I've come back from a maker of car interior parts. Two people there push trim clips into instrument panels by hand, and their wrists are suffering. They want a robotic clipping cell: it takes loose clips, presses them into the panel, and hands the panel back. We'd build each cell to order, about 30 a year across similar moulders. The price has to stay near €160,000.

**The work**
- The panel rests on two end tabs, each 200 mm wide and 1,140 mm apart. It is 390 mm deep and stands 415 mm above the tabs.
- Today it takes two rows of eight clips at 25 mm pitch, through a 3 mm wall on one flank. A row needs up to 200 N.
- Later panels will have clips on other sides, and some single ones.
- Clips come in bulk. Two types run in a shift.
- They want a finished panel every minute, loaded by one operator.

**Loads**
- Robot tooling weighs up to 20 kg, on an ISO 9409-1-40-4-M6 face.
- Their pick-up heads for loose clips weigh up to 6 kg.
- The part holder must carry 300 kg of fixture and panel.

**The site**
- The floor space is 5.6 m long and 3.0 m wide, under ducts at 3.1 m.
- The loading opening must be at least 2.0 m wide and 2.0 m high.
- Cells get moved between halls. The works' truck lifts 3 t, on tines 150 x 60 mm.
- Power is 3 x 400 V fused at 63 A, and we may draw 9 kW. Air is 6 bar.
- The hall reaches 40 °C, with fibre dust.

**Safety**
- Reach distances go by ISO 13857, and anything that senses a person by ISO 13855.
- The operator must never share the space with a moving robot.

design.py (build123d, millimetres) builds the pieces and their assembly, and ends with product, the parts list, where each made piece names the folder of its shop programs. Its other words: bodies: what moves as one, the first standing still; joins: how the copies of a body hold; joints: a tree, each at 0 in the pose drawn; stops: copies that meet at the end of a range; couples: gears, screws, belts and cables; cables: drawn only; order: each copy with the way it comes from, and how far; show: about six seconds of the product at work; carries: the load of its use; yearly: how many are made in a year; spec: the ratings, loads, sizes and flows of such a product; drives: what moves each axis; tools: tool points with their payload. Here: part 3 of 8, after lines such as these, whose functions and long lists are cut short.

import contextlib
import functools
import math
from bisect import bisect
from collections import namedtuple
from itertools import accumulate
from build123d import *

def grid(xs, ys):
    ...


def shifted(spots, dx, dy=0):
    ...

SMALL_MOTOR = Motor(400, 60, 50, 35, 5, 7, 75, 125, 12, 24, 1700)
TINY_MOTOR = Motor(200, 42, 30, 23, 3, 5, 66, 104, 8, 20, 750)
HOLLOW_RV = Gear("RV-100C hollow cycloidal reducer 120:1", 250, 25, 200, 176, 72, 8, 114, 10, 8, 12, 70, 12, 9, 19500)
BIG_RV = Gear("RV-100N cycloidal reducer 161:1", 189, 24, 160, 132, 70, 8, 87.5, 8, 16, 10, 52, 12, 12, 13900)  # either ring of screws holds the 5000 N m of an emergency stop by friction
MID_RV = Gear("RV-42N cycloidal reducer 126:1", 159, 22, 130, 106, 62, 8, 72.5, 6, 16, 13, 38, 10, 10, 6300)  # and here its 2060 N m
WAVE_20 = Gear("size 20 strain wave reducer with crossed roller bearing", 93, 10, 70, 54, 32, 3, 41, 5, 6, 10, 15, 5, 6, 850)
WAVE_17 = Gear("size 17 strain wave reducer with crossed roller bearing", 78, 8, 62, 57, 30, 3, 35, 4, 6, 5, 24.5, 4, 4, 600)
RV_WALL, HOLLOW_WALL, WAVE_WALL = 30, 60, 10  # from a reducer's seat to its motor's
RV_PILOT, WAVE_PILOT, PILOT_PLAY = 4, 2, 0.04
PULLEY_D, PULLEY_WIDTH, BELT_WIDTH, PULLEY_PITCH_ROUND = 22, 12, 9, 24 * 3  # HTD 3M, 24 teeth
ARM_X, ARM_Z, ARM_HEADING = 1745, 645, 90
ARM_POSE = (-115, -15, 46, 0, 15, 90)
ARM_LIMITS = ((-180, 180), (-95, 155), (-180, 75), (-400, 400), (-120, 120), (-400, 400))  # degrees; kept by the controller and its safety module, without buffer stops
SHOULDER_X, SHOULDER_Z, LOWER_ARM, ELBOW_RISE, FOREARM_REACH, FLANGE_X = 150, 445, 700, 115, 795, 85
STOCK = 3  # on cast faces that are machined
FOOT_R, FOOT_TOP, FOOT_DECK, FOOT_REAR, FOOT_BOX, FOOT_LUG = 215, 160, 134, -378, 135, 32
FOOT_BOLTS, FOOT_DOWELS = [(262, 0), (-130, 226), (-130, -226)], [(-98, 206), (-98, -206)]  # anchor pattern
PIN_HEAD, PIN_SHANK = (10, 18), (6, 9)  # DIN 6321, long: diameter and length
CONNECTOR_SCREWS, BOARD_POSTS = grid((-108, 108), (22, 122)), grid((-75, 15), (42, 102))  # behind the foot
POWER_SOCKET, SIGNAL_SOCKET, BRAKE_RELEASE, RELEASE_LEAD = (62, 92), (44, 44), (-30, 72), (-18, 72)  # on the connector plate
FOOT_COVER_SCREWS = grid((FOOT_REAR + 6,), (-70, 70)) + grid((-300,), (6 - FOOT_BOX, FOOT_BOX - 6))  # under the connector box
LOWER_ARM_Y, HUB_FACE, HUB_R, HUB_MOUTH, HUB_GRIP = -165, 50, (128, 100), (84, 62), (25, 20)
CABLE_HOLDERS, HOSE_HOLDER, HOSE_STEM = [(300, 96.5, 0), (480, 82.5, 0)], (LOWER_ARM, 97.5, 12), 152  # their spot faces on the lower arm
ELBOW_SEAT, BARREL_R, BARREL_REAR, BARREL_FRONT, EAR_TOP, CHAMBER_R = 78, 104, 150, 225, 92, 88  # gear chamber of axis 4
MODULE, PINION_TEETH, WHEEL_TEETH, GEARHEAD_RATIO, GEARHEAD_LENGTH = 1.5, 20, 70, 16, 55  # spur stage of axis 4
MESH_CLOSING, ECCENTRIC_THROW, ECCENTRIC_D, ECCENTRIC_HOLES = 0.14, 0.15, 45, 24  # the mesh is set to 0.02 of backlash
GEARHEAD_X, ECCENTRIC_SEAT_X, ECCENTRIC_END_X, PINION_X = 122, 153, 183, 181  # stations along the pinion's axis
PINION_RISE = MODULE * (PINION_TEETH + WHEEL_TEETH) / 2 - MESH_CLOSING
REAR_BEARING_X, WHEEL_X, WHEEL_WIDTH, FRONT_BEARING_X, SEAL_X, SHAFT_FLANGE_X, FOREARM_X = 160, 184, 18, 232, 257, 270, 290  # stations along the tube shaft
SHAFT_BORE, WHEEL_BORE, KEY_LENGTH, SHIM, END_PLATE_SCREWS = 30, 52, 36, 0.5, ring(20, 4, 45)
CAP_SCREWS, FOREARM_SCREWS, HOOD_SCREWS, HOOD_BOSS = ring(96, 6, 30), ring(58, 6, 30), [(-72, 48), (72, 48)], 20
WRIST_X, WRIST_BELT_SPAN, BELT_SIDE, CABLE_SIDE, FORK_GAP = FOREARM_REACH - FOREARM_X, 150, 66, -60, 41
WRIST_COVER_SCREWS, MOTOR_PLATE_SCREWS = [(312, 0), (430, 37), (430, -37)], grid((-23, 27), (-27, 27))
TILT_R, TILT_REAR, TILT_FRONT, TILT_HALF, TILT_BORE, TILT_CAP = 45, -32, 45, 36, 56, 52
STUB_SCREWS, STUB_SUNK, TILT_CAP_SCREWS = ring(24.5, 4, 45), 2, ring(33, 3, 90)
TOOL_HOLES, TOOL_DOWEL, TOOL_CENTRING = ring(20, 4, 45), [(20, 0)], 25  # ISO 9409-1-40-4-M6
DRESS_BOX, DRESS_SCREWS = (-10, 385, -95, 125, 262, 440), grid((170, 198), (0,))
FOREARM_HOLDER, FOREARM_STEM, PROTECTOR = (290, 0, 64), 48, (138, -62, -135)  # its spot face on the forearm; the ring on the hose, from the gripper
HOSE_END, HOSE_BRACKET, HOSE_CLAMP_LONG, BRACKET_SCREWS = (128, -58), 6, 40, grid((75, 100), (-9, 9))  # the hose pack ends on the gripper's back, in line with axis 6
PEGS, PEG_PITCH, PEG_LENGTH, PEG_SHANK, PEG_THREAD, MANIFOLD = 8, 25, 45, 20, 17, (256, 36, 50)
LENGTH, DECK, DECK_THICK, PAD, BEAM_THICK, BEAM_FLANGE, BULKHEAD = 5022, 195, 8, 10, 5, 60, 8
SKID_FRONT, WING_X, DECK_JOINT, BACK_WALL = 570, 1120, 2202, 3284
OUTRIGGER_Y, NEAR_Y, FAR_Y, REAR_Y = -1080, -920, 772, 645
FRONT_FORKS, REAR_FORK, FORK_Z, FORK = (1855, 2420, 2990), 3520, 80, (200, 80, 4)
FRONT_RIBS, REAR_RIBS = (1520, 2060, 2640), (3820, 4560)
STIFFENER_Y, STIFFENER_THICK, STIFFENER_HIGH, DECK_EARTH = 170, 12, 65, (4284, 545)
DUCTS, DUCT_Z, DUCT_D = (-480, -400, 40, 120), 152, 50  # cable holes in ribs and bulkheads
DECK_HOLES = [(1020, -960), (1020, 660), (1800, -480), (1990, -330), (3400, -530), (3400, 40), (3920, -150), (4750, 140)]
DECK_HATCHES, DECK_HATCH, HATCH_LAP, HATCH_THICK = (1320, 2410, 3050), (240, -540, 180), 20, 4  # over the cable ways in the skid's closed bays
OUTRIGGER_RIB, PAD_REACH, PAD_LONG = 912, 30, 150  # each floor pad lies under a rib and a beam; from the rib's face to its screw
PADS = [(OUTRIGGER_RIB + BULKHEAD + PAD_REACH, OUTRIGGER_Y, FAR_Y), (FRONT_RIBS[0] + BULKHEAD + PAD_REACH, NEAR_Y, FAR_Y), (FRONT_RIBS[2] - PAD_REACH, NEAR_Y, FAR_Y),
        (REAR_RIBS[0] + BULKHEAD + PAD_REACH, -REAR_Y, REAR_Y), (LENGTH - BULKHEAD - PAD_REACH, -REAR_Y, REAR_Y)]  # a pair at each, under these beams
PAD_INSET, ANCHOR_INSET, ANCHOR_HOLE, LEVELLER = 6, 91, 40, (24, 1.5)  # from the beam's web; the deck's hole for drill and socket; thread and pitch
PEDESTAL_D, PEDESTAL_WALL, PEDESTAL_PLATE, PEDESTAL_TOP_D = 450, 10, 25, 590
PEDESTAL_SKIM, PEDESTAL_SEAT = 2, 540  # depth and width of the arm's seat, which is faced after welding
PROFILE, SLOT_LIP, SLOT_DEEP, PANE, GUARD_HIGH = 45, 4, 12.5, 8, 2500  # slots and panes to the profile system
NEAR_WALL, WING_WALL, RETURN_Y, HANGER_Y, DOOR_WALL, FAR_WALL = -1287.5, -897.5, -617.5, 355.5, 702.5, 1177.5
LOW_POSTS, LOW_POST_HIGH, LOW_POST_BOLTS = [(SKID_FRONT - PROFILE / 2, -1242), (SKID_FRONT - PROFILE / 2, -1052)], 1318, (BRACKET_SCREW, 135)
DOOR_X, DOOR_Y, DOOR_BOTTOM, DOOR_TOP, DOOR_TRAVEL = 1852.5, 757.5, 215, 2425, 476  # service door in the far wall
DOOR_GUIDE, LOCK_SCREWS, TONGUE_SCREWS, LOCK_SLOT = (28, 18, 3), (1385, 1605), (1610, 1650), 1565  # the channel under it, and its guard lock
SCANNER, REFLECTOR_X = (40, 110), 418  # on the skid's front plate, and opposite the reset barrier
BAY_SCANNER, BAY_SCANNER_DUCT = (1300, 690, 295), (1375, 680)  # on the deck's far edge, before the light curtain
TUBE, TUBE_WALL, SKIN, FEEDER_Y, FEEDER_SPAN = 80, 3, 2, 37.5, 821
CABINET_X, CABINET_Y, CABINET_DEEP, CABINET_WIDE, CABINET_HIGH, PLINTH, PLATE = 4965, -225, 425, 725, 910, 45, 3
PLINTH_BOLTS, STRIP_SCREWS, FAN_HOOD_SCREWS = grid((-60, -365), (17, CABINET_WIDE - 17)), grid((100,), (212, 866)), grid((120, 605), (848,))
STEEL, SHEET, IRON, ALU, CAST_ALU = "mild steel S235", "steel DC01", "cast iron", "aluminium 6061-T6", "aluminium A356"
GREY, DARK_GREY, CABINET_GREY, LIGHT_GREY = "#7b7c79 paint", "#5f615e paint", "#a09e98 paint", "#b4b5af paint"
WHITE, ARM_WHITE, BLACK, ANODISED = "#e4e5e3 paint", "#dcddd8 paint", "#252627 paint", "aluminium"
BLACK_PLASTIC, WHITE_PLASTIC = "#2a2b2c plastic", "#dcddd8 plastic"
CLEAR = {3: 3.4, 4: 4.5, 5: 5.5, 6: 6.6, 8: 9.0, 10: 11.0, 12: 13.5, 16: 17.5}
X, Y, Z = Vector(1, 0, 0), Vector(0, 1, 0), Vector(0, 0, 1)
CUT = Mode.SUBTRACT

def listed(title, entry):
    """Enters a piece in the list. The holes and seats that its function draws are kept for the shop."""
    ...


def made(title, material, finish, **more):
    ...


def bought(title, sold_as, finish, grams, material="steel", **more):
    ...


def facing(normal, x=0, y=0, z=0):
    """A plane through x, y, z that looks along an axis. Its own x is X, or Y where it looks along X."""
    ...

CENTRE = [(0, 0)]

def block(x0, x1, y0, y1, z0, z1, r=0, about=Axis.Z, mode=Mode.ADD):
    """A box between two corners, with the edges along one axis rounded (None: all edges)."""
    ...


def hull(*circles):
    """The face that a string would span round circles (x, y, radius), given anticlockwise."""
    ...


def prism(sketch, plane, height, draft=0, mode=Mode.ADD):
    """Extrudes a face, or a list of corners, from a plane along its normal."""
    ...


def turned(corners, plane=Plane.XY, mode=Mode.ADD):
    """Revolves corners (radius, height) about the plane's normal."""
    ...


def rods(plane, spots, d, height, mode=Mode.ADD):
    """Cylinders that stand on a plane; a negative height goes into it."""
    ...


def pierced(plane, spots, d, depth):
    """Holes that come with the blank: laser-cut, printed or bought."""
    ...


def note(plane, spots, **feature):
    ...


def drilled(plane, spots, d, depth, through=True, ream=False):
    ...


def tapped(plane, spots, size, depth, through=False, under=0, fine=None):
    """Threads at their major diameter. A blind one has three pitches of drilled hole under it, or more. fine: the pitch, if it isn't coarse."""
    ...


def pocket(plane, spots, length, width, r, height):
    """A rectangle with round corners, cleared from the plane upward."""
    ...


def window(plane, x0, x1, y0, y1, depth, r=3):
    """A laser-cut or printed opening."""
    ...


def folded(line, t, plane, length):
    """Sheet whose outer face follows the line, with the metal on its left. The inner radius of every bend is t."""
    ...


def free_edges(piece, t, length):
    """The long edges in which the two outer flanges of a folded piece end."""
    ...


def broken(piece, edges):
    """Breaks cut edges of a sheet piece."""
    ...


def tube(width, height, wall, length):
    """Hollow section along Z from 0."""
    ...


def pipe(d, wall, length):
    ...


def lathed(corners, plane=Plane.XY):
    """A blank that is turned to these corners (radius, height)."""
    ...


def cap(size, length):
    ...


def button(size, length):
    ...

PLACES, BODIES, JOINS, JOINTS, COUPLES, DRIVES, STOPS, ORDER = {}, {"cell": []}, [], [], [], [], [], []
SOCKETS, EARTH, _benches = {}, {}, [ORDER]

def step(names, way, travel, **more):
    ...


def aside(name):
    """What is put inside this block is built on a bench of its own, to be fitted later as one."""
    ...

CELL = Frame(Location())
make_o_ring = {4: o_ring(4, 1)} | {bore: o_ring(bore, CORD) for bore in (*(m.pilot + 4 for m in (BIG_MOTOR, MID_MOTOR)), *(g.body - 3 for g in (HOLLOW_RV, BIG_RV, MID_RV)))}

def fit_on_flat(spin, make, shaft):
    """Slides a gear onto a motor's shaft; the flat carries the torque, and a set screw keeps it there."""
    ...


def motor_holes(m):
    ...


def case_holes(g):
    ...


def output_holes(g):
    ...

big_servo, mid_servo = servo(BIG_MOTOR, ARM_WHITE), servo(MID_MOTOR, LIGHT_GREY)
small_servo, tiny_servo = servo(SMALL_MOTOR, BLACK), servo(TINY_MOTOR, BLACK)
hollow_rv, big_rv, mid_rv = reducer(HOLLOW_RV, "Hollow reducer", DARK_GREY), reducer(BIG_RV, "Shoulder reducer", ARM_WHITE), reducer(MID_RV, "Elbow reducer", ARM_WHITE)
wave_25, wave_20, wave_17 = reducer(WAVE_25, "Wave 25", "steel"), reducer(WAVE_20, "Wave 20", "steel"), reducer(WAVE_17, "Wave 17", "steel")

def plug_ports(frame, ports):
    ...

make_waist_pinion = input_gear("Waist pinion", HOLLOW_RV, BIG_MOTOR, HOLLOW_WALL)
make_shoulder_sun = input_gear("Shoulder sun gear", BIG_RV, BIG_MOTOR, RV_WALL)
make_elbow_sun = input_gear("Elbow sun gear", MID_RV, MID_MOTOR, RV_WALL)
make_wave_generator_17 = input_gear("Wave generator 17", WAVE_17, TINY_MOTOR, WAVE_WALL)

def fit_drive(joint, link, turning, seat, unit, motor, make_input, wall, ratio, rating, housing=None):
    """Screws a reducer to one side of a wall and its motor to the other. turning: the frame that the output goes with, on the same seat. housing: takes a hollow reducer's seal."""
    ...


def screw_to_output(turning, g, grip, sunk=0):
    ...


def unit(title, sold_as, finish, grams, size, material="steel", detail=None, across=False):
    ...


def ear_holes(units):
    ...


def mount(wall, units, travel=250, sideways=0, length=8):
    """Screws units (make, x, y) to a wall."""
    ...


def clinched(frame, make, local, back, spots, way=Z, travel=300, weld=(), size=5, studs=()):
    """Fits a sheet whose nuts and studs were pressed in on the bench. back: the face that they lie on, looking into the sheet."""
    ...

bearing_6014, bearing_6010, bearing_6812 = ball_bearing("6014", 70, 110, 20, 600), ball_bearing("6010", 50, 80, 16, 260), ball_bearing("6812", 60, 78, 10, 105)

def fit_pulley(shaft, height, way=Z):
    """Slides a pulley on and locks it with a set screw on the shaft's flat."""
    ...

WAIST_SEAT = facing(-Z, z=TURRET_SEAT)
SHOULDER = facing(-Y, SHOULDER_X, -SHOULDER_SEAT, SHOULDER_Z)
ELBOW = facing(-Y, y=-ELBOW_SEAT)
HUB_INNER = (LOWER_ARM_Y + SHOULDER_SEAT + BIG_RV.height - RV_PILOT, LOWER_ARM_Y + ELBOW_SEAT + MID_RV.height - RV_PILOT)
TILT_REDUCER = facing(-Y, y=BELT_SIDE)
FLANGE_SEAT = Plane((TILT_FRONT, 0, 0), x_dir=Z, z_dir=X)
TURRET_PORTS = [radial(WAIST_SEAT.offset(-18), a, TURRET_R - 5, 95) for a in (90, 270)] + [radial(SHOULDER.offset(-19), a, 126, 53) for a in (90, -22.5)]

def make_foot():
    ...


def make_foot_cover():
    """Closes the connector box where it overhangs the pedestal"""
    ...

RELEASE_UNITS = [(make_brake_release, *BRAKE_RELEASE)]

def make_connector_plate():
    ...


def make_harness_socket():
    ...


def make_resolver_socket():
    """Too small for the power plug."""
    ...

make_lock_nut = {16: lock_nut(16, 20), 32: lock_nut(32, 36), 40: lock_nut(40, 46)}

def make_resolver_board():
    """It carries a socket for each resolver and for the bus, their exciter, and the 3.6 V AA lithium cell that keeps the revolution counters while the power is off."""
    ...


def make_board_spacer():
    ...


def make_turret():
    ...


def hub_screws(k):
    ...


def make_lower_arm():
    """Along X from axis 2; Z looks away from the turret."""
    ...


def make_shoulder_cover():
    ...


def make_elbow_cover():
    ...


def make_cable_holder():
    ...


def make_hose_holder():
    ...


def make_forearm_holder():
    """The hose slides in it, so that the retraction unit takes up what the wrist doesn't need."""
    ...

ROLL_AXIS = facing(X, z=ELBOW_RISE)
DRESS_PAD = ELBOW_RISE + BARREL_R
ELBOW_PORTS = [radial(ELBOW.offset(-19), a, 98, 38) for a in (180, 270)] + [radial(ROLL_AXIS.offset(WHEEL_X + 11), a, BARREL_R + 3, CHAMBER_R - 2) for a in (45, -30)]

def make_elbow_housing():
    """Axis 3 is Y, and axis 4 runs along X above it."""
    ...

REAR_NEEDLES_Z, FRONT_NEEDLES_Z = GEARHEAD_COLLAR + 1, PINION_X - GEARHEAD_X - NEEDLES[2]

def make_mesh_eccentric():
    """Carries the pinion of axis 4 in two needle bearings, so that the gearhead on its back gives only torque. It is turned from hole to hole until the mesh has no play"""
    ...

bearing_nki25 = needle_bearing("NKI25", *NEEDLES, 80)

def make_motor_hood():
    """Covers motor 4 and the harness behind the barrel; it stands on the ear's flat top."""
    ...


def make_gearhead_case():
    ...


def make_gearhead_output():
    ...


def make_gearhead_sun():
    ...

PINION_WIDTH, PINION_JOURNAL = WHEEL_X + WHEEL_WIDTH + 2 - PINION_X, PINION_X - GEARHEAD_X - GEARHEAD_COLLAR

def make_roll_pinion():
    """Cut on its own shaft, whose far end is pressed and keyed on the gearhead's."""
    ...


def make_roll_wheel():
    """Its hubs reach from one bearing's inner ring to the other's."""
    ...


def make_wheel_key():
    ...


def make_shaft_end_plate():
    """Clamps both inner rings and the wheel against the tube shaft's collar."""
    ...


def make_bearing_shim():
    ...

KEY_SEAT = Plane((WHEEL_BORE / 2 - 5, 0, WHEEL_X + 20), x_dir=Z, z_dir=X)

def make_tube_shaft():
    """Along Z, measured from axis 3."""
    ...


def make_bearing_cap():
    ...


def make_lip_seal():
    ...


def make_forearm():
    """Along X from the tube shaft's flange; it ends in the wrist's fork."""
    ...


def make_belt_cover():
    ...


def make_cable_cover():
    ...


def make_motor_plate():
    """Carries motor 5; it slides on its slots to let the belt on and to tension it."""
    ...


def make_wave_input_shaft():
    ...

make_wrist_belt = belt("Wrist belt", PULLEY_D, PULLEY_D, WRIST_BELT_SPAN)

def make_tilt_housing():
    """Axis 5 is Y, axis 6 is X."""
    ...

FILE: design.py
@made("Hand plate", ALU, ARM_WHITE)
def make_hand_plate():
    """Holds motor 6 behind it and centres the last reducer. z = 0 is the reducer's seat. Its flats are flush with the tilt housing's, and clear the reducer of axis 5."""
    r, recess, deep = (WAVE_17.flange - PILOT_PLAY) / 2, WAVE_17.body / 2, WAVE_17.spigot + 0.5
    with BuildPart() as plate:
        lathed([(TINY_MOTOR.pilot / 2, -WAVE_WALL), (r - 0.3, -WAVE_WALL), (r, 0.3 - WAVE_WALL), (r, 0), (recess + 0.3, 0), (recess, -0.3), (recess, -deep), (TINY_MOTOR.pilot / 2, -deep)])
        for way in (Y, -Y):
            pocket(facing(way, y=way.Y * TILT_HALF, z=-WAVE_WALL / 2), CENTRE, 56, 24, 8, WAVE_17.flange / 2 - TILT_HALF)
        drilled(Plane.XY, case_holes(WAVE_17), CLEAR[4], WAVE_WALL)
        tapped(Plane.XY.offset(-deep), motor_holes(TINY_MOTOR), 3, WAVE_WALL - deep, through=True)
    return plate.part


@made("Tilt cap", "PA12", WHITE_PLASTIC)
def make_tilt_cap():
    with BuildPart() as cover:
        turned([(26, 0), (37, 0), (37, 4), (29, 4), (28, TILT_CAP, 8), (0, TILT_CAP), (0, TILT_CAP - 2.5), (25.5, TILT_CAP - 2.5, 5.5)])
        pierced(Plane.XY.offset(4), [(x, -y) for x, y in TILT_CAP_SCREWS], CLEAR[3], 4)
    return cover.part


@made("Wrist stub", "steel C45", "blackened steel")
def make_wrist_stub():
    """Carries the tilt housing in the second cheek; the cable of motor 6 runs through it."""
    with BuildPart() as stub:
        lathed([(10, -3), (19.5, -3), (20 - PILOT_PLAY / 2, -2.5), (20 - PILOT_PLAY / 2, 0), (30.005, 0), (30.005, 19.3), (29.3, 20), (10, 20)])
        drilled(Plane.XY.offset(20), STUB_SCREWS, CLEAR[4], 20)
        drilled(Plane.XY.offset(20), STUB_SCREWS, 7.5, STUB_SUNK, through=None)
    return stub.part


FLANGE_THICK = FLANGE_X - TILT_FRONT - WAVE_17.height


@made("Tool flange", "steel C45", "blackened steel")
def make_tool_flange():
    """ISO 9409-1-40-4-M6. z = 0 lies on the reducer's output."""
    face, pilot, centring = Plane.XY.offset(FLANGE_THICK), (WAVE_17.output + PILOT_PLAY) / 2, TOOL_CENTRING / 2
    with BuildPart() as flange:
        lathed([(6, 0), (pilot, 0), (pilot, 0.3 - WAVE_PILOT), (pilot + 0.3, -WAVE_PILOT), (31.5, -WAVE_PILOT), (31.5, FLANGE_THICK - 1), (30.5, FLANGE_THICK), (centring + 0.5, FLANGE_THICK), (centring, FLANGE_THICK - 0.5),
                (centring, FLANGE_THICK - 6), (6, FLANGE_THICK - 6)])
        drilled(face, output_holes(WAVE_17), CLEAR[4], FLANGE_THICK)
        drilled(face, output_holes(WAVE_17), 8, 5, through=None)
        tapped(face, TOOL_HOLES, 6, FLANGE_THICK, through=True)
        drilled(face, TOOL_DOWEL, 6, FLANGE_THICK, ream=True)
    return flange.part


def dowel(d, length):
    @listed(f"Dowel {d}x{length}", dict(bought=f"ISO2338 {d}x{length}"))
    def make_dowel():
        with BuildPart() as pin:
            turned([(0, 0), (d / 2 - 0.4, 0), (d / 2, 1), (d / 2, length - 1), (d / 2 - 0.4, length), (0, length)])
        return pin.part
    return make_dowel


make_tool_dowel = dowel(6, 16)


def locating_pin(title, relieved):
    """Its long nose finds the hole while the arm hangs on the crane. The relieved one only clocks the foot, and leaves the holes' pitch free."""
    (d, high), (shank, long) = PIN_HEAD, PIN_SHANK
    r, foot = d / 2 - 0.01, shank / 2 + 0.01  # the head slides, the shank is pressed in

    @bought(title, f"{title.lower()} {d} x {high} with a shoulder and a tapered nose, DIN 6321 {'C' if relieved else 'B'}", "steel", 12)
    def make_pin():
        with BuildPart() as pin:
            turned([(0, 0), (r, 0), (r, high - 5), (r - 1.5, high), (0, high)])
            if relieved:
                prism([(-r, -1.25), (0, 1 - r), (r, -1.25), (r, 1.25), (0, r - 1), (-r, 1.25)], Plane.XY, high, mode=Mode.INTERSECT)
            turned([(0, -long), (foot - 0.4, -long), (foot, 1 - long), (foot, 0), (0, 0)])
        return pin.part
    return make_pin


make_round_pin, make_diamond_pin = locating_pin("Round pin", False), locating_pin("Diamond pin", True)

# ---------------------------------------------------------------- in-line clip gripper
PEG_ROW = [((k - (PEGS - 1) / 2) * PEG_PITCH, 0) for k in range(PEGS)]
ADAPTOR_THICK, ADAPTOR_SCREWS, VALVE_SCREWS = 14, grid((-25, 25), (-12, 12)), grid((-114, 114), (-14, 14))
DOWEL_SLOT = (8, 6.02, 3)  # length, width and radius: the dowel only clocks the adaptor, and its spigot centres it
PORT_DEEP, END_PEG_Z, BANK_GRIP = 28, MANIFOLD[2] - 14, 4
PORT_Z = MANIFOLD[2] - PORT_DEEP
TOOL_LEADS, BANK_INLET_X, BANK_INLETS = [(8, 4, 0), (5, -3, 8)], 102, [(-57, 34), (-46, 26)]  # each lead's diameter and place in the hose's end, and where it enters the valve bank
PEG_SEATS = [facing(Z, x, y, MANIFOLD[2]) for x, y in PEG_ROW] + [facing(way, way.X * MANIFOLD[0] / 2, z=END_PEG_Z) for way in (X, -X)]
PORTS = PEG_ROW + grid((PORT_DEEP - MANIFOLD[0] / 2, MANIFOLD[0] / 2 - PORT_DEEP), (END_PEG_Z - PORT_Z,))


@made("Gripper adaptor", ALU, ANODISED)
def make_gripper_adaptor():
    top, spigot = Plane.XY.offset(ADAPTOR_THICK), (TOOL_CENTRING - PILOT_PLAY) / 2
    with BuildPart() as adaptor:
        lathed([(0, -4), (spigot - 0.5, -4), (spigot, -3.5), (spigot, 0), (47, 0), (48, 1), (48, ADAPTOR_THICK - 1), (47, ADAPTOR_THICK), (0, ADAPTOR_THICK)])
        drilled(top, TOOL_HOLES, CLEAR[6], ADAPTOR_THICK)
        tapped(top, ADAPTOR_SCREWS, 5, ADAPTOR_THICK, through=True)
        drilled(top, TOOL_HOLES, 11, 7, through=None)
        pocket(Plane.XY.offset(-1), TOOL_DOWEL, *DOWEL_SLOT, ADAPTOR_THICK + 1)
    return adaptor.part


@made("Manifold", ALU, "#55575a paint", threads=[{"male": False, "d": 8, "pitch": 1.25, "from": seat.offset(-3.5).origin, "to": seat.offset(-22).origin} for seat in PEG_SEATS])
def make_manifold():
    """Each peg has a passage of its own to the valve bank."""
    length, width, high = MANIFOLD
    with BuildPart() as manifold:
        block(-length / 2, length / 2, -width / 2, width / 2, 0, high)
        for seat in PEG_SEATS:
            drilled(seat, CENTRE, 8.5, 3.5, through=False)
            tapped(seat, CENTRE, 8, 22, under=9)
        side = facing(-Y, y=-width / 2, z=PORT_Z)
        drilled(side, PORTS, 3, width / 2)
        tapped(side, VALVE_SCREWS, 4, 9)
        drilled(Plane.XY.offset(high), ADAPTOR_SCREWS, CLEAR[5], high)
        tapped(facing(-Z), BRACKET_SCREWS, 6, 12)
    return manifold.part


@made("Peg", "acetal (POM)", "white plastic", threads=[{"male": True, "d": 8, "pitch": 1.25, "from": [0, 0, -PEG_SHANK], "to": [0, 0, PEG_THREAD - PEG_SHANK]}])
def make_peg():
    """Its tip takes the clip's head, and vacuum through its bore holds and senses the clip. It is screwed in by hand, and changed with the clip type.
    The eight in line set a row at one stroke; the two at the ends set single clips."""
    with BuildPart() as peg:
        lathed([(1.75, -PEG_SHANK), (3, -PEG_SHANK), (4, 1 - PEG_SHANK), (4, 0), (8, 0), (8, PEG_LENGTH - 17), (5.5, PEG_LENGTH - 14), (5.5, PEG_LENGTH), (3.1, PEG_LENGTH), (3.1, PEG_LENGTH - 8), (1.75, PEG_LENGTH - 8)])
    return peg.part


@bought("Valve bank", "vacuum ejector bank 24 V 8 W, ten stations with blow-off and vacuum switches", "#3d4a78 plastic", 700, "PBT-GF30")
def make_valve_bank():
    with BuildPart() as bank:
        block(-120, 120, -20, 20, 0, 10, 3)
        for x, _ in PEG_ROW:
            block(x - 10, x + 10, -19, 19, 10, 48, 2, Axis.Y)
        for (d, _, _), (y, z) in zip(TOOL_LEADS, BANK_INLETS):  # air and fieldbus
            rods(facing(X, PEG_ROW[-1][0], z - PORT_Z, -y - MANIFOLD[1] / 2), CENTRE, d + 3, BANK_INLET_X - PEG_ROW[-1][0])
        pierced(Plane.XY.offset(10), VALVE_SCREWS, CLEAR[4], 10)
        pierced(Plane.XY.offset(10), VALVE_SCREWS, 7.5, 10 - BANK_GRIP)
        rods(Plane.XY, PORTS, 3, 8, CUT)
        rods(Plane.XY, PORTS, 6.1, 0.8, CUT)
    return bank.part


# ---------------------------------------------------------------- hose pack
DRESS_FEET, HOSE_WAY, HOSE_ENTRY = grid((DRESS_BOX[0] - 10, DRESS_BOX[1] + 10), (-55, 85)), (15, 62), Vector(7, 0, -4)
PROTECTOR_WAY = Vector(-1, 0, 6)


@made("Hose bracket", STEEL, BLACK)
def make_hose_bracket():
    """Takes the hose pack's pull into the manifold"""
    (x0, y0), *_, (x1, y1) = BRACKET_SCREWS
    with BuildPart() as bracket:
        prism(hull((x0, y0, 9), (*HOSE_END, 33), (x1, y1, 9), (x0, y1, 9)), Plane.XY, HOSE_BRACKET)
        pierced(Plane.XY.offset(HOSE_BRACKET), BRACKET_SCREWS, CLEAR[6], HOSE_BRACKET)
        pierced(Plane.XY.offset(HOSE_BRACKET), [HOSE_END], 40.2, HOSE_BRACKET)
    return bracket.part


@bought("Hose clamp", "end clamp with swivel for 48 mm hose, M40 x 1.5", BLACK_PLASTIC, 140, "PA6-GF30", threads=[{"male": True, "d": 40, "pitch": 1.5, "from": [0, 0, 0], "to": [0, 0, -13]}])
def make_hose_clamp():
    """Grips the hose's corrugations. Only the slack air and fieldbus leads go on through it."""
    with BuildPart() as clamp:
        turned([(15, -13, 1.5), (19.5, -13), (20, -12.5), (20, 0), (27, 0), (31, 8), (31, HOSE_CLAMP_LONG, 3), (24, HOSE_CLAMP_LONG, 2), (24, 8), (15, 8)])
    return clamp.part


@bought("Hose protector", "split wear ring for 48 mm hose", BLACK_PLASTIC, 60, "PA6")
def make_hose_protector():
    """Its halves close on the hose, and its rib sits in a corrugation."""
    with BuildPart() as protector:
        turned([(24, -18), (36, -18, 8), (36, 18, 8), (24, 18), (24, 2), (21, 1), (21, -1), (24, -2)])
    return protector.part


@made("Dress spacer", ALU, ANODISED)
def make_dress_spacer():
    with BuildPart() as spacer:
        block(160, 220, -25, 25, 0, DRESS_BOX[4] - 6 - DRESS_PAD + 1)
        drilled(Plane.XY.offset(DRESS_BOX[4] - 6 - DRESS_PAD + 1), DRESS_SCREWS, CLEAR[6], DRESS_BOX[4] - 6 - DRESS_PAD + 1)
    return spacer.part


@made("Dress plate", STEEL, ARM_WHITE)
def make_dress_plate():
    with BuildPart() as plate:
        block(DRESS_BOX[0] - 20, DRESS_BOX[1] + 20, -70, 100, 0, 6, 12)
        pierced(Plane.XY.offset(6), DRESS_SCREWS, CLEAR[6], 6)
        tapped(Plane.XY.offset(6), DRESS_FEET, 6, 6, through=True)
    return plate.part


@bought("Retraction box", "hose pack retraction unit for 48 mm hose", BLACK_PLASTIC, 4200, "PA6")
def make_retraction_box():
    x0, x1, y0, y1, z0, z1 = DRESS_BOX
    with BuildPart() as box:
        prism([(x0, 0), (x1, 0), (x1, 0.6 * (z1 - z0), 15), (x1 - 90, z1 - z0, 30), (x0 + 45, z1 - z0, 20), (x0, 0.55 * (z1 - z0), 15)], Plane.XZ.offset(-y1), y1 - y0)
        block(x0 + 16, x1 - 12, y0 + 6, y1 - 6, 14, 0.6 * (z1 - z0) + 6, mode=CUT)
        rods(Plane((x0 - 20, HOSE_WAY[0], z1 - z0 - 8), x_dir=Y, z_dir=HOSE_ENTRY), CENTRE, 56, 200, CUT)
        rods(facing(X, x1 - 30, *HOSE_WAY), CENTRE, 56, 31, CUT)
        for x in range(x0 + 30, x1 - 40, 45):  # ribs stand between these recesses in its flanks
            block(x, x + 32, y0, y0 + 3, 22, 0.55 * (z1 - z0), 6, Axis.Y, CUT)
            block(x, x + 32, y1 - 3, y1, 22, 0.55 * (z1 - z0), 6, Axis.Y, CUT)
        block(x0 - 20, x1 + 20, -70, 100, 0, 6, 12)
        block(155, 225, -15, 15, 0, 8, mode=CUT)
        pierced(Plane.XY.offset(6), DRESS_FEET, CLEAR[6], 6)
    return box.part

def build_arm(pedestal):
    a1, a2, a3, a4, a5, a6 = zip(ARM_POSE, ARM_LIMITS)
    foot = CELL.on(Pos(ARM_X, 0, ARM_Z) * Rot(0, 0, ARM_HEADING))
    turret = foot.hinge("axis 1", Plane.XY.offset(FOOT_TOP + 30), *a1).on(Pos(0, 0, -FOOT_TOP - 30))
    lower = turret.hinge("axis 2", facing(Y, SHOULDER_X, -60, SHOULDER_Z), *a2).on(Pos(0, 60, 0))
    elbow = lower.hinge("axis 3", facing(Y, 0, -110, LOWER_ARM), *a3).on(Pos(0, 110, 0))
    roll = elbow.hinge("axis 4", ROLL_AXIS.offset(FRONT_BEARING_X), *a4).on(Pos(FOREARM_X - FRONT_BEARING_X, 0, 0))
    tilt = roll.hinge("axis 5", facing(Y, WRIST_X), *a5)
    tool = tilt.hinge("axis 6", FLANGE_SEAT.offset(WAVE_17.height), *a6).on(facing(X).location * Rot(0, 0, 90))

    with aside("gripper"):
        adaptor = tool.on(Pos(0, 0, FLANGE_THICK))
        bar = adaptor.on(Pos(0, 0, ADAPTOR_THICK))
        bar.put(make_manifold)
        for seat in PEG_SEATS:
            bar.on(seat).put(make_peg, travel=PEG_SHANK + 2)
        side = bar.on(facing(-Y, y=-MANIFOLD[1] / 2, z=PORT_Z))
        with aside("valve bank"):
            side.put(make_valve_bank)
            side.fit([side.lay(make_o_ring[4], Pos(*port, 0.3)) for port in PORTS], -Z, 5)
        side.fit("valve bank", Z, 40)
        side.screw(cap(4, 10), Plane.XY.offset(BANK_GRIP), VALVE_SCREWS, sunk=10 - BANK_GRIP)
        with aside("hose bracket"):
            bar.put(make_hose_bracket, Pos(0, 0, -HOSE_BRACKET))
            end = bar.on(facing(-Z, *HOSE_END, -HOSE_BRACKET))
            end.put(make_hose_clamp, travel=20)
            end.put(make_lock_nut[40], Pos(0, 0, -HOSE_BRACKET), -Z, 20)
        bar.fit("hose bracket", -Z, 30)
        bar.screw(cap(6, 16), facing(-Z, z=-HOSE_BRACKET), BRACKET_SCREWS)

    with aside("tilt housing"):
        tilt.put(make_tilt_housing)
        rear = tilt.on(facing(-X, TILT_REAR))
        rear.put(make_tilt_cap, travel=60)
        rear.screw(cap(3, 10), Plane.XY.offset(4), [(x, -y) for x, y in TILT_CAP_SCREWS])

    with aside("axis 6 motor"):  # its lead is drawn through the stub and the housing first, plugged in on the bench, and drawn back as the motor goes in
        hand = tilt.on(FLANGE_SEAT)
        seat = hand.on(Pos(0, 0, -WAVE_WALL))
        parts, spin = tiny_servo.lay(seat, "axis 6")
        seat.fit(parts)
        hand.put(make_hand_plate, travel=30)
        seat.screw(cap(3, 10), facing(-Z, z=-TINY_MOTOR.plate), motor_holes(TINY_MOTOR))
        generator = fit_on_flat(spin, make_wave_generator_17, TINY_MOTOR.shaft)
        DRIVES.append(dict(joint="axis 6", by=parts[:2], rated=21, peak=44, speed=500, brake=True))

    with aside("forearm"):
        forearm = roll.put(make_forearm)
        tilt.fit("tilt housing", X, 200)
        drive = roll.on(Pos(WRIST_X, 0, 0) * TILT_REDUCER.location)
        wave = drive.hinge("axis 5 wave", Plane.XY)
        unit = [drive.lay(wave_20.case), tilt.on(TILT_REDUCER).lay(wave_20.output), wave.lay(make_wave_input_shaft)]
        drive.fit(unit, -Z, 60)
        drive.screw(cap(5, 20), facing(-Z), case_holes(WAVE_20))
        screw_to_output(tilt.on(TILT_REDUCER), WAVE_20, 5)
        stub_seat = tilt.on(facing(-Y, y=-TILT_HALF))
        stub = stub_seat.put(make_wrist_stub, travel=50)
        stub_seat.screw(cap(4, 25), Plane.XY.offset(20 - STUB_SUNK), STUB_SCREWS, sunk=STUB_SUNK)
        rings = [roll.on(facing(-Y, WRIST_X, CABLE_SIDE + 14)).lay(bearing_6812.outer), stub_seat.lay(bearing_6812.inner, Pos(0, 0, -CABLE_SIDE - 14 - TILT_HALF))]
        stub_seat.fit(rings, Z, 40)
        JOINS.extend([[rings[0], forearm, "press"], [rings[1], stub, "press"]])
        hand.fit("axis 6 motor", Z, 130)
        hand.fit(last := [hand.lay(wave_17.case), tool.lay(wave_17.output, Pos(0, 0, -WAVE_17.height))], Z, 40)
        hand.screw(cap(4, 25), Plane.XY.offset(WAVE_17.thick), case_holes(WAVE_17))
        COUPLES.append(dict(follows="axis 6 rotor", drive="axis 6", ratio=-50, between=[generator, last[1]], unit=True))
        flange = tool.put(make_tool_flange, travel=30)
        tool.screw(cap(4, 10), Plane.XY.offset(FLANGE_THICK - 5), output_holes(WAVE_17))
        tool.put(make_tool_dowel, Pos(*TOOL_DOWEL[0], FLANGE_THICK - 9), travel=20, press=[flange])
        seat = roll.on(facing(Y, WRIST_X - WRIST_BELT_SPAN, BELT_SIDE))
        with aside("axis 5 motor"):
            parts, spin = tiny_servo.lay(seat, "axis 5")
            seat.fit(parts)
            seat.put(make_motor_plate, travel=30)
            seat.screw(cap(3, 10), facing(-Z, z=-TINY_MOTOR.plate), motor_holes(TINY_MOTOR))
            small = fit_pulley(spin, 6)
        seat.fit("axis 5 motor", Z, 130)
        seat.screw(cap(4, 10), Plane.XY.offset(3), MOTOR_PLATE_SCREWS)
        large = fit_pulley(wave, -6 - PULLEY_WIDTH, -Z)
        step([band := seat.lay(make_wrist_belt, Pos(0, 0, 6))], seat.way(Z), 30, in_place="wound")  # an endless belt, laid over the flanges while the motor plate is slid in
        COUPLES.append(dict(follows="axis 5 wave", drive="axis 5", ratio=100, between=[unit[2], unit[1]], unit=True))
        COUPLES.append(dict(follows="axis 5 rotor", drive="axis 5 wave", between=[small, large], belt=band))
        DRIVES.append(dict(joint="axis 5", by=parts[:2], rated=45, peak=105, speed=360, brake=True))  # 0.64 N m to 3000 rpm, x 100 x 0.7; the top speed, at 6000 rpm, lasts for a move only
        for make, side in ((make_belt_cover, facing(Y, y=BELT_SIDE)), (make_cable_cover, facing(-Y, y=CABLE_SIDE))):
            roll.on(side).put(make, travel=40)
            roll.on(side).screw(cap(4, 10), Plane.XY.offset(5), WRIST_COVER_SCREWS)
        spindle, fixed = roll.on(facing(X, -FOREARM_X)), elbow.on(ROLL_AXIS)
        shaft = spindle.put(make_tube_shaft, way=-Z, travel=40)
        spindle.screw(cap(8, 25), facing(-Z, z=SHAFT_FLANGE_X + 9), FOREARM_SCREWS)
        with aside("bearing cap"):
            lid = fixed.put(make_bearing_cap)
            fixed.put(make_lip_seal, Pos(0, 0, SEAL_X), travel=20, press=[lid])
            rings = [fixed.lay(bearing_6014.outer, Pos(0, 0, FRONT_BEARING_X)), spindle.lay(bearing_6014.inner, Pos(0, 0, FRONT_BEARING_X))]
            fixed.fit(rings, -Z, 50)
            JOINS.extend([[rings[0], lid, "press"], [rings[1], shaft, "press"]])
        fixed.fit("bearing cap", -Z, 130)
        spindle.on(KEY_SEAT).put(make_wheel_key, travel=15, press=[shaft])
        wheel = spindle.put(make_roll_wheel, Pos(0, 0, WHEEL_X), -Z, 90)
        rings = [fixed.lay(bearing_6010.outer, Pos(0, 0, REAR_BEARING_X)), spindle.lay(bearing_6010.inner, Pos(0, 0, REAR_BEARING_X))]
        fixed.fit(rings, -Z, 30)
        end = spindle.on(facing(-Z, z=REAR_BEARING_X))
        end.put(make_shaft_end_plate, travel=20)
        end.screw(cap(5, 12), Plane.XY.offset(4), END_PLATE_SCREWS)

    with aside("upper arm"):
        elbow.put(make_elbow_housing)
        JOINS.append([rings[1], shaft, "press"])
        fit_drive("axis 3", elbow, lower.on(Pos(0, 0, LOWER_ARM) * ELBOW.location * Rot(0, 0, 90)), ELBOW, mid_rv, mid_servo, make_elbow_sun, RV_WALL, 126, (410, 1020, 175))
        fixed.put(make_bearing_shim, Pos(0, 0, REAR_BEARING_X - SHIM), travel=100)
        fixed.fit("forearm", Z, 150)  # the rear bearing slides into its seat, and the pinion follows while the wheel can be turned by hand
        fixed.screw(cap(6, 25), Plane.XY.offset(BARREL_FRONT + 12), CAP_SCREWS, sideways=200)
        head = fixed.on(Pos(0, PINION_RISE, GEARHEAD_X))
        bush = head.on(Pos(ECCENTRIC_THROW, 0))
        pinion_shaft = head.hinge("axis 4 pinion", Plane.XY.offset(FRONT_NEEDLES_Z)).on(Pos(0, 0, -FRONT_NEEDLES_Z))
        seat = head.on(Pos(0, 0, -GEARHEAD_LENGTH) * Rot(0, 0, 45))
        with aside("gearhead"):
            eccentric, sleeves = bush.put(make_mesh_eccentric), []
            for z in (FRONT_NEEDLES_Z, REAR_NEEDLES_Z):
                head.fit(rings := [head.lay(bearing_nki25.outer, Pos(0, 0, z)), pinion_shaft.lay(bearing_nki25.inner, Pos(0, 0, z))], -Z, 70)
                JOINS.append([rings[0], eccentric, "press"])
                sleeves.append(rings[1])
            toothed = pinion_shaft.on(Pos(0, 0, PINION_X - GEARHEAD_X))
            pinion = toothed.put(make_roll_pinion, travel=70, press=sleeves)
            head.fit(unit := [head.lay(make_gearhead_case), pinion_shaft.lay(make_gearhead_output)], -Z, 50)
            JOINS.append([unit[1], pinion, "press"])
            toothed.screw(cap(5, 60), Plane.XY.offset(PINION_WIDTH), CENTRE)
        head.fit("gearhead", -Z, 80)
        bush.screw(cap(5, 50), facing(-Z, z=-7), motor_holes(SMALL_MOTOR))
        with aside("axis 4 motor"):
            parts, spin = small_servo.lay(seat, "axis 4")
            seat.fit(parts)
            sun = fit_on_flat(spin, make_gearhead_sun, SMALL_MOTOR.shaft)
        seat.fit("axis 4 motor", -Z, 60)
        seat.screw(cap(5, 16), facing(-Z, z=-SMALL_MOTOR.plate), motor_holes(SMALL_MOTOR))
        COUPLES.append(dict(follows="axis 4 pinion", drive="axis 4", ratio=-WHEEL_TEETH / PINION_TEETH, between=[pinion, wheel]))
        COUPLES.append(dict(follows="axis 4 rotor", drive="axis 4 pinion", ratio=GEARHEAD_RATIO, between=[sun, unit[1]], unit=True))
        DRIVES.append(dict(joint="axis 4", by=parts[:2], rated=65, peak=160, speed=360, brake=True))
        plug_ports(elbow, ELBOW_PORTS)
        elbow.put(make_motor_hood, Pos(0, 0, EAR_TOP + 0.5), Z, 160)
        elbow.screw(cap(5, 30), facing(-X, BARREL_REAR - STOCK - HOOD_BOSS, z=ELBOW_RISE), [(x, -y) for x, y in HOOD_SCREWS])

    with aside("arm"):
        casting = turret.put(make_turret)
        fit_drive("axis 1", turret, foot.on(WAIST_SEAT), WAIST_SEAT, hollow_rv, big_servo, make_waist_pinion, HOLLOW_WALL, 120, (700, 1900, 175), casting)
        fit_drive("axis 2", turret, lower.on(Pos(-SHOULDER_X, 0, -SHOULDER_Z) * SHOULDER.location * Rot(0, 0, 90)), SHOULDER, big_rv, big_servo, make_shoulder_sun, RV_WALL, -161, (1000, 2500, 175))
        plug_ports(turret, TURRET_PORTS)
        foot.put(make_foot, way=-Z, travel=100)
        screw_to_output(foot.on(WAIST_SEAT), HOLLOW_RV, FOOT_TOP - FOOT_DECK)
        foot.put(make_foot_cover, Pos(0, 0, -SKIN), -Z, 30)
        foot.screw(cap(4, 10), facing(-Z, z=-SKIN), FOOT_COVER_SCREWS)
        panel = foot.on(Plane((FOOT_REAR, 0, 0), x_dir=-Y, z_dir=-X))
        with aside("connector plate"):
            clinched(panel, make_connector_plate, Plane.XY, Plane.XY, ear_holes(RELEASE_UNITS))
            mount(panel.on(Pos(0, 0, 3)), RELEASE_UNITS, 30, length=12)
            for make, size, spot in ((make_harness_socket, 32, POWER_SOCKET), (make_resolver_socket, 16, SIGNAL_SOCKET)):
                panel.put(make, Pos(*spot), travel=30)
                panel.put(make_lock_nut[size], Pos(*spot), -Z, 20)
            for spot in BOARD_POSTS:
                panel.put(make_board_spacer, Pos(*spot, -18), -Z, 20)
            panel.screw(cap(3, 10), Plane.XY.offset(3), BOARD_POSTS)
            board = SOCKETS["board"] = panel.on(Pos(-60, 0, -18) * Rot(0, 180, 0))
            board.put(make_resolver_board, travel=20)
            board.screw(cap(3, 10), Plane.XY.offset(1.6), BOARD_POSTS)
        panel.fit("connector plate", Z, 80)
        panel.screw(cap(5, 12), Plane.XY.offset(3), CONNECTOR_SCREWS)
        beam = lower.on(Plane((0, LOWER_ARM_Y, 0), x_dir=Z, z_dir=-Y))
        beam.put(make_lower_arm, travel=60)
        elbow.fit("upper arm", Y, 60)
        for k, (x, g, make) in enumerate(((0, BIG_RV, make_shoulder_cover), (LOWER_ARM, MID_RV, make_elbow_cover))):
            screw_to_output(beam.on(Pos(x, 0, HUB_INNER[k] + RV_PILOT - g.height)), g, HUB_GRIP[k])
            beam.put(make, Pos(x, 0, HUB_FACE), travel=30)
            beam.screw(cap(5, 12), facing(Z, x, z=HUB_FACE + 4), hub_screws(k))
        for spot, make in zip((*CABLE_HOLDERS, HOSE_HOLDER), (make_cable_holder, make_cable_holder, make_hose_holder)):
            beam.on(facing(Y, *spot)).put(make, travel=20)
        roll.on(facing(Z, *FOREARM_HOLDER)).put(make_forearm_holder, travel=20)
        elbow.put(make_dress_spacer, Pos(0, 0, DRESS_PAD - 1), travel=40)
        elbow.put(make_dress_plate, Pos(0, 0, DRESS_BOX[4] - 6), travel=40)
        elbow.screw(cap(6, 55), Plane.XY.offset(DRESS_BOX[4]), DRESS_SCREWS)
        elbow.put(make_retraction_box, Pos(0, 0, DRESS_BOX[4]), travel=40)
        elbow.screw(button(6, 12), Plane.XY.offset(DRESS_BOX[4] + 6), DRESS_FEET)
        adaptor.put(make_gripper_adaptor, travel=40)
        adaptor.screw(cap(6, 16), Plane.XY.offset(ADAPTOR_THICK - 7), TOOL_HOLES)
        bar.fit("gripper", Z, 40)
        bar.screw(cap(5, 60), Plane.XY.offset(MANIFOLD[2]), ADAPTOR_SCREWS)
        bar.on(Plane(PROTECTOR, z_dir=PROTECTOR_WAY)).put(make_hose_protector, way=-Z, travel=40)
    for spot, make in zip(FOOT_DOWELS, (make_round_pin, make_diamond_pin)):
        foot.put(make, Pos(*spot), travel=30, press=[pedestal])
    foot.fit("arm", Z, 600)
    foot.screw(cap(16, 55), Plane.XY.offset(FOOT_LUG), FOOT_BOLTS, sideways=200, sunk=STOCK)
    return namedtuple("Arm", "foot turret lower elbow roll tilt tool")(foot, turret, lower, elbow, roll, tilt, bar)


# ================================================================ skid and pedestal
BEAM_HIGH = DECK - DECK_THICK - PAD
RIBS = (*REAR_RIBS[::-1], BACK_WALL - BULKHEAD, *FRONT_RIBS[::-1], WING_X - BULKHEAD)


def skid_beam(x0, x1, forks=(), ports=(), eyes=(), bolts=()):
    """A channel from x0 to x1 with its web on y = 0; drawn from its own end."""
    with BuildPart() as beam:
        folded([(BEAM_FLANGE, BEAM_HIGH), (0, BEAM_HIGH), (0, 0), (BEAM_FLANGE, 0)], BEAM_THICK, Plane.YZ, x1 - x0)
        web, (wide, high, wall) = facing(-Y, -x0, z=-PAD), FORK
        for x in forks:
            window(web, x - wide / 2 + wall, x + wide / 2 - wall, FORK_Z - high / 2 + wall, FORK_Z + high / 2 - wall, BEAM_THICK, wall)
        for port in ports:
            window(web, *port, BEAM_THICK, 12)
        if eyes:
            pierced(web, grid(eyes, (50, 140)), 22, BEAM_THICK)
        if bolts:  # room for the tips of the guard's screws
            drilled(Plane.XY.offset(BEAM_HIGH), shifted(bolts, -x0, -NEAR_Y), 12, BEAM_THICK)
        openings = [edge for face in beam.faces().filter_by(Axis.Y) for edge in face.inner_wires().edges()]
        broken(beam, [*free_edges(beam, BEAM_THICK, x1 - x0), *openings])
    return beam.part


def wing_beam(bolts=()):
    return skid_beam(WING_X, BACK_WALL - BULKHEAD, FRONT_FORKS, [(3145, 3255, 70, 135)], [2588], bolts)


def rear_beam():
    return skid_beam(BACK_WALL, LENGTH - BULKHEAD, [REAR_FORK], [(4260, 4412, 45, 142)], [3760, 4985])


@made("Wing beam near", STEEL, GREY)
def make_wing_beam_near():
    return wing_beam([(x, y) for x, y in BRACKET_BOLTS if y == WING_WALL])


@made("Wing beam far", STEEL, GREY)
def make_wing_beam_far():
    return mirror(wing_beam(), Plane.XZ)


@made("Rear beam near", STEEL, GREY)
def make_rear_beam_near():
    return rear_beam()


@made("Rear beam far", STEEL, GREY)
def make_rear_beam_far():
    return mirror(rear_beam(), Plane.XZ)


@made("Front beam", STEEL, GREY)
def make_front_beam():
    return skid_beam(SKID_FRONT + BULKHEAD, WING_X - BULKHEAD)


def bulkhead(y0, y1, notch=False, ducts=DUCTS, holes=None):
    """A plate across the skid. A rib is notched to pass the beams' flanges."""
    top, side, deep = PAD + BEAM_HIGH, BEAM_FLANGE - BEAM_THICK + 1, 2 * BEAM_THICK + 2
    with BuildPart() as plate:
        block(y0, y1, PAD, top, 0, BULKHEAD)
        for y, way in ((y0, 1), (y1, -1)) if notch else ():
            block(y, y + way * side, PAD, PAD + deep, 0, BULKHEAD, mode=CUT)
            block(y, y + way * side, top - deep, top, 0, BULKHEAD, mode=CUT)
        if ducts:
            pierced(Plane.XY.offset(BULKHEAD), grid(ducts, (DUCT_Z,)), DUCT_D, BULKHEAD)
        if holes:
            holes(Plane.XY.offset(BULKHEAD))
    return plate.part


def scanner_head(w, h, d):
    block(-w, w, 0, h - 12, 30, d, mode=CUT)
    turned([(0, 0), (26, 0), (32, h - 12), (0, h - 12)], facing(Y, z=d - 34))
    rods(Plane.XY, CENTRE, 16, -BULKHEAD - 4)


make_scanner = unit("Floor scanner", "safety laser scanner 24 V 8 W, 275 degrees, 3 m field", "#d8c22a plastic", 1100, (100, 110, 95), "PC-ABS", scanner_head, across=True)


@made("Scanner stand", STEEL, GREY)
def make_scanner_stand():
    """Holds the second scanner at shin height over the deck, where it also sees the floor between skid and far wall"""
    centre, face = (0, BAY_SCANNER[2] - DECK), Plane.XY.offset(BULKHEAD)
    with BuildPart() as stand:
        prism([(-75, 0), (75, 0), (75, centre[1] + 55, 10), (-75, centre[1] + 55, 10)], Plane.XY, BULKHEAD)
        pierced(face, [centre], 20, BULKHEAD)
        tapped(face, shifted(make_scanner.ears, *centre), 5, BULKHEAD, through=True)
    return stand.part


def front_holes(face):
    tapped(face, grid((LOW_POSTS[1][1],), LOW_POST_BOLTS), 8, BULKHEAD, through=True)
    tapped(face, shifted(make_scanner.ears, *SCANNER), 5, BULKHEAD, through=True)
    pierced(face, [SCANNER], 20, BULKHEAD)


@made("Front plate", STEEL, GREY)
def make_front_plate():
    return bulkhead(OUTRIGGER_Y, FAR_Y, ducts=(), holes=front_holes)


@made("Front bulkhead", STEEL, GREY)
def make_front_bulkhead():
    return bulkhead(OUTRIGGER_Y, FAR_Y)


@made("Middle bulkhead", STEEL, GREY)
def make_middle_bulkhead():
    return bulkhead(NEAR_Y, FAR_Y)


@made("End plate", STEEL, GREY)
def make_end_plate():
    return bulkhead(-REAR_Y, REAR_Y, ducts=())


@made("Front rib", STEEL, GREY)
def make_front_rib():
    return bulkhead(NEAR_Y + BEAM_THICK, FAR_Y - BEAM_THICK, True)


@made("Outrigger rib", STEEL, GREY)
def make_outrigger_rib():
    """Stands under the positioner's columns, on the first pair of floor pads"""
    return bulkhead(OUTRIGGER_Y + BEAM_THICK, FAR_Y - BEAM_THICK, True, DUCTS[2:3])


@made("Rear rib", STEEL, GREY)
def make_rear_rib():
    return bulkhead(BEAM_THICK - REAR_Y, REAR_Y - BEAM_THICK, True)


@made("Stiffener", STEEL, GREY)
def make_stiffener():
    """Takes the pedestal's tipping moment from the deck into two ribs."""
    with BuildPart() as bar:
        block(0, FRONT_RIBS[1] - FRONT_RIBS[0] - BULKHEAD, -STIFFENER_HIGH, 0, 0, STIFFENER_THICK)
    return bar.part


@made("Splice", STEEL, GREY)
def make_splice():
    """Carries a rear beam on past the middle bulkhead, to the fork tunnel that lifts it and to the next rib"""
    wide, high, wall = FORK
    with BuildPart() as plate:
        block(FRONT_RIBS[2] + BULKHEAD, BACK_WALL - BULKHEAD, PAD, PAD + BEAM_HIGH, 0, BULKHEAD)
        window(Plane.XY.offset(BULKHEAD), FRONT_FORKS[2] - (wide + 1) / 2, FRONT_FORKS[2] + (wide + 1) / 2, FORK_Z - high / 2, FORK_Z + high / 2 + 1, BULKHEAD, 2 * wall)
    return plate.part


def length_of_tube(title, finish, width, height, wall, length, holes=None):
    """A sawn length of hollow section; holes draws what is drilled or milled in it."""
    @made(title, STEEL, finish)
    def make_length():
        with BuildPart() as part:
            tube(width, height, wall, length)
            if holes:
                holes()
        return part.part
    return make_length


make_front_tunnel = length_of_tube("Front tunnel", DARK_GREY, *FORK, FAR_Y - NEAR_Y - 2 * BEAM_THICK)
make_rear_tunnel = length_of_tube("Rear tunnel", DARK_GREY, *FORK, 2 * (REAR_Y - BEAM_THICK))


@made("Floor pad", STEEL, BLACK)
def make_floor_pad():
    """Welded to a beam's flange along its end, and to a rib along one side"""
    with BuildPart() as pad:
        block(-PAD_REACH - BULKHEAD, PAD_REACH + BULKHEAD, 0, PAD_LONG, 0, PAD, 4)
        tapped(Plane.XY.offset(PAD), [(0, ANCHOR_INSET - PAD_INSET)], LEVELLER[0], PAD, through=True, fine=LEVELLER[1])
    return pad.part


@bought("Levelling screw", "hollow levelling screw M24 x 1.5 x 45 for an M12 anchor", "zinc steel", 95, threads=[{"male": True, "d": LEVELLER[0], "pitch": LEVELLER[1], "from": [0, 0, 0], "to": [0, 0, 33]}])
def make_levelling_screw():
    """It is turned down from the deck until the skid is level. The floor is then drilled through it, and the anchor's nut is drawn down on its head"""
    with BuildPart() as screw:
        rods(Plane.XY, CENTRE, LEVELLER[0], 33)
        with BuildSketch(Plane.XY.offset(33)):
            RegularPolygon(9.5, 6, major_radius=False)
        extrude(amount=12)
        pierced(Plane.XY.offset(45), CENTRE, CLEAR[12], 45)
    return screw.part

ANCHORS = [spot for x, near, far in PADS for spot in ((x, near + ANCHOR_INSET), (x, far - ANCHOR_INSET))]
DECK_HATCH_SCREWS = grid((-(DECK_HATCH[0] + HATCH_LAP) / 2, (DECK_HATCH[0] + HATCH_LAP) / 2), (DECK_HATCH[1] - HATCH_LAP / 2, sum(DECK_HATCH[1:]) / 2, DECK_HATCH[2] + HATCH_LAP / 2))


@made("Deck hatch", STEEL, GREY)
def make_deck_hatch():
    """Cables and tubes are drawn through the ribs from here"""
    wide, y0, y1 = DECK_HATCH
    with BuildPart() as lid:
        block(-wide / 2 - HATCH_LAP, wide / 2 + HATCH_LAP, y0 - HATCH_LAP, y1 + HATCH_LAP, 0, HATCH_THICK, 10)
        pierced(Plane.XY.offset(HATCH_THICK), DECK_HATCH_SCREWS, CLEAR[6], HATCH_THICK)
    return lid.part


@made("Door guide", STEEL, GREY)
def make_door_guide():
    """The channel in which the service door's pegs run"""
    wide, high, wall = DOOR_GUIDE
    length = DOOR_SPAN + DOOR_TRAVEL + PROFILE
    with BuildPart() as channel:
        block(-wide / 2, wide / 2, 0, high, 0, length)
        block(wall - wide / 2, wide / 2 - wall, wall, high, 0, length, mode=CUT)
        note(Plane.XY, CENTRE, kind="stock", section=dict(type="channel", w=wide, h=high, wall=wall), length=length)
    return channel.part


def deck(x0, x1, y0, y1):
    top, here = Plane.XY.offset(DECK_THICK), lambda spots: [(x - x0, y) for x, y in spots if x0 < x < x1]
    with BuildPart() as plate:
        block(0, x1 - x0, y0, y1, 0, DECK_THICK)
        if here(DECK_HOLES):
            pierced(top, here(DECK_HOLES), 90, DECK_THICK)
        pierced(top, here(ANCHORS), ANCHOR_HOLE, DECK_THICK)
        if here([BAY_SCANNER_DUCT]):
            pierced(top, here([BAY_SCANNER_DUCT]), DUCT_D, DECK_THICK)
        for x, _ in here(grid(DECK_HATCHES, (0,))):
            window(top, x - DECK_HATCH[0] / 2, x + DECK_HATCH[0] / 2, *DECK_HATCH[1:], DECK_THICK, 20)
        lids = [spot for x in DECK_HATCHES for spot in shifted(DECK_HATCH_SCREWS, x)]
        for spots, size in ((BRACKET_BOLTS, 8), (FEEDER_BOLTS, 8), ([DECK_EARTH], 5), (shifted(PLINTH_BOLTS, CABINET_X, CABINET_Y) + lids, 6)):
            if here(spots):
                tapped(top, here(spots), size, DECK_THICK, through=True)
        broken(plate, [edge for rim in plate.faces().filter_by(Axis.Z).wires() if len(rim.edges()) > 1 for edge in rim.edges()])  # outline and hatchways; the round holes take grommets or screws
    return plate.part


@made("Front deck", STEEL, GREY)
def make_front_deck():
    return deck(SKID_FRONT, WING_X, OUTRIGGER_Y, FAR_Y)


@made("Arm deck", STEEL, GREY)
def make_arm_deck():
    return deck(WING_X, DECK_JOINT, NEAR_Y, FAR_Y)


@made("Middle deck", STEEL, GREY)
def make_middle_deck():
    return deck(DECK_JOINT, BACK_WALL, NEAR_Y, FAR_Y)


@made("Rear deck", STEEL, GREY)
def make_rear_deck():
    return deck(BACK_WALL, LENGTH, -REAR_Y, REAR_Y)


@made("Pedestal", STEEL, GREY)
def make_pedestal():
    with BuildPart() as column:
        pipe(PEDESTAL_D, PEDESTAL_WALL, ARM_Z + PEDESTAL_SKIM - PEDESTAL_PLATE - DECK)
    return column.part


@made("Pedestal plate", STEEL, GREY)
def make_pedestal_plate():
    """Its seat and holes are cut after it is welded on."""
    seat = Plane.XY.offset(PEDESTAL_PLATE - PEDESTAL_SKIM)
    with BuildPart() as plate:
        rods(Plane.XY, CENTRE, PEDESTAL_TOP_D, PEDESTAL_PLATE)
        rods(Plane.XY, CENTRE, 120, PEDESTAL_PLATE, CUT)
        note(Plane.XY, CENTRE, kind="blank", shape=plate.part)
        pocket(seat, CENTRE, PEDESTAL_TOP_D + 60, PEDESTAL_SEAT, 25, PEDESTAL_SKIM)
        tapped(seat, FOOT_BOLTS, 16, PEDESTAL_PLATE - PEDESTAL_SKIM, through=True)
        drilled(seat, FOOT_DOWELS, PIN_SHANK[0], PIN_SHANK[1] + 2, through=False, ream=True)
    return plate.part


def coils(w, h, d):
    for k in range(-2, 3):
        block(k * w / 2.6 - 7, k * w / 2.6 + 7, -0.8 * h, 0.8 * h, d, d + 14, 2)


make_valve_island = unit("Valve island", "valve island 24 V 5 W, five 5/2 valves", "#6d7896 plastic", 900, (100, 90, 45), "PBT-GF30", coils)
make_tool_io = unit("Tool IO block", "fieldbus IO block 24 V, 16 channels", "#4d5670 plastic", 350, (50, 130, 35), "PBT-GF30")
VALVE_PANEL = [(make_valve_island, -85, 120), (make_tool_io, 105, 95)]


@made("Valve panel", STEEL, LIGHT_GREY)
def make_valve_panel():
    with BuildPart() as panel:
        block(-150, 150, 0, 205, 0, 5, 8)
        tapped(Plane.XY.offset(5), ear_holes(VALVE_PANEL), 5, 5, through=True)
    return panel.part


def build_skid():
    """One weldment, with the pedestal and the positioner's columns on it."""
    across = lambda x: Plane((x, 0, 0), x_dir=Y, z_dir=X)
    first = CELL.put(make_front_bulkhead, across(WING_X - BULKHEAD))
    far = CELL.put(make_wing_beam_far, Pos(WING_X, FAR_Y, PAD), X, weld=[first])
    inside = [CELL.put(make_front_rib, across(x), -Y, weld=[far]) for x in FRONT_RIBS]
    ribs, over_pads = inside[:2], inside[::2]
    splices = [CELL.put(make_splice, facing(-Y, y=y), weld=inside[2:]) for y in (BULKHEAD - REAR_Y, REAR_Y)]
    inside += [CELL.put(make_front_tunnel, facing(Y, x, NEAR_Y + BEAM_THICK, FORK_Z), -Y, 1700, weld=[far] + splices * (x == FRONT_FORKS[2])) for x in FRONT_FORKS]
    near = CELL.put(make_wing_beam_near, Pos(WING_X, NEAR_Y, PAD), -Y, weld=[first, *inside])
    stiffeners = [CELL.put(make_stiffener, facing(-Y, FRONT_RIBS[0] + BULKHEAD, y + STIFFENER_THICK / 2, DECK - DECK_THICK), weld=ribs) for y in (-STIFFENER_Y, STIFFENER_Y)]
    middle = CELL.put(make_middle_bulkhead, across(BACK_WALL - BULKHEAD), X, weld=[near, far, *splices])
    rear_far = CELL.put(make_rear_beam_far, Pos(BACK_WALL, REAR_Y, PAD), X, weld=[middle])
    inside = [CELL.put(make_rear_rib, across(x), -Y, weld=[rear_far]) for x in REAR_RIBS]
    inside.append(CELL.put(make_rear_tunnel, facing(Y, REAR_FORK, BEAM_THICK - REAR_Y, FORK_Z), -Y, weld=[rear_far]))
    rear_near = CELL.put(make_rear_beam_near, Pos(BACK_WALL, -REAR_Y, PAD), -Y, weld=[middle, *inside])
    end = CELL.put(make_end_plate, across(LENGTH - BULKHEAD), X, weld=[rear_near, rear_far])
    stubs = [CELL.put(make_front_beam, place, -X, weld=[first]) for place in (Pos(SKID_FRONT + BULKHEAD, OUTRIGGER_Y, PAD), Pos(WING_X - BULKHEAD, FAR_Y, PAD) * Rot(0, 0, 180))]
    outrigger = CELL.put(make_outrigger_rib, across(OUTRIGGER_RIB), -X, 400, weld=stubs)
    front = CELL.put(make_front_plate, across(SKID_FRONT), -X, weld=stubs)
    for (x, *ys), rib in zip(PADS, (outrigger, *over_pads, inside[0], end)):
        beams = stubs if x < WING_X else (near, far) if x < BACK_WALL else (rear_near, rear_far)
        CELL.put(make_floor_pad, Pos(x, ys[0] + PAD_INSET, 0), -Y, weld=[beams[0], rib])
        CELL.put(make_floor_pad, Pos(x, ys[1] - PAD_INSET, 0) * Rot(0, 0, 180), Y, weld=[beams[1], rib])
    decks = []
    for make, x, under in ((make_front_deck, SKID_FRONT, [front, outrigger, *stubs]), (make_arm_deck, WING_X, [near, far, *ribs, *stiffeners]),
                           (make_middle_deck, DECK_JOINT, [near, far, middle, *splices]), (make_rear_deck, BACK_WALL, [rear_near, rear_far, end])):
        decks.append(CELL.put(make, Pos(x, 0, DECK - DECK_THICK), weld=under + decks[-1:]))
    CELL.put(make_door_guide, facing(X, DOOR_X - HALF, DOOR_Y, DECK), weld=decks[1:3])
    CELL.put(make_scanner_stand, facing(X, *BAY_SCANNER[:2], DECK), weld=decks[1:2])
    column = CELL.put(make_pedestal, Pos(ARM_X, 0, DECK), weld=decks[1:2])
    CELL.on(facing(-Y, ARM_X, -PEDESTAL_D / 2, 395)).put(make_valve_panel, weld=[column])
    return decks[0], CELL.put(make_pedestal_plate, Pos(ARM_X, 0, ARM_Z + PEDESTAL_SKIM - PEDESTAL_PLATE) * Rot(0, 0, ARM_HEADING), weld=[column])
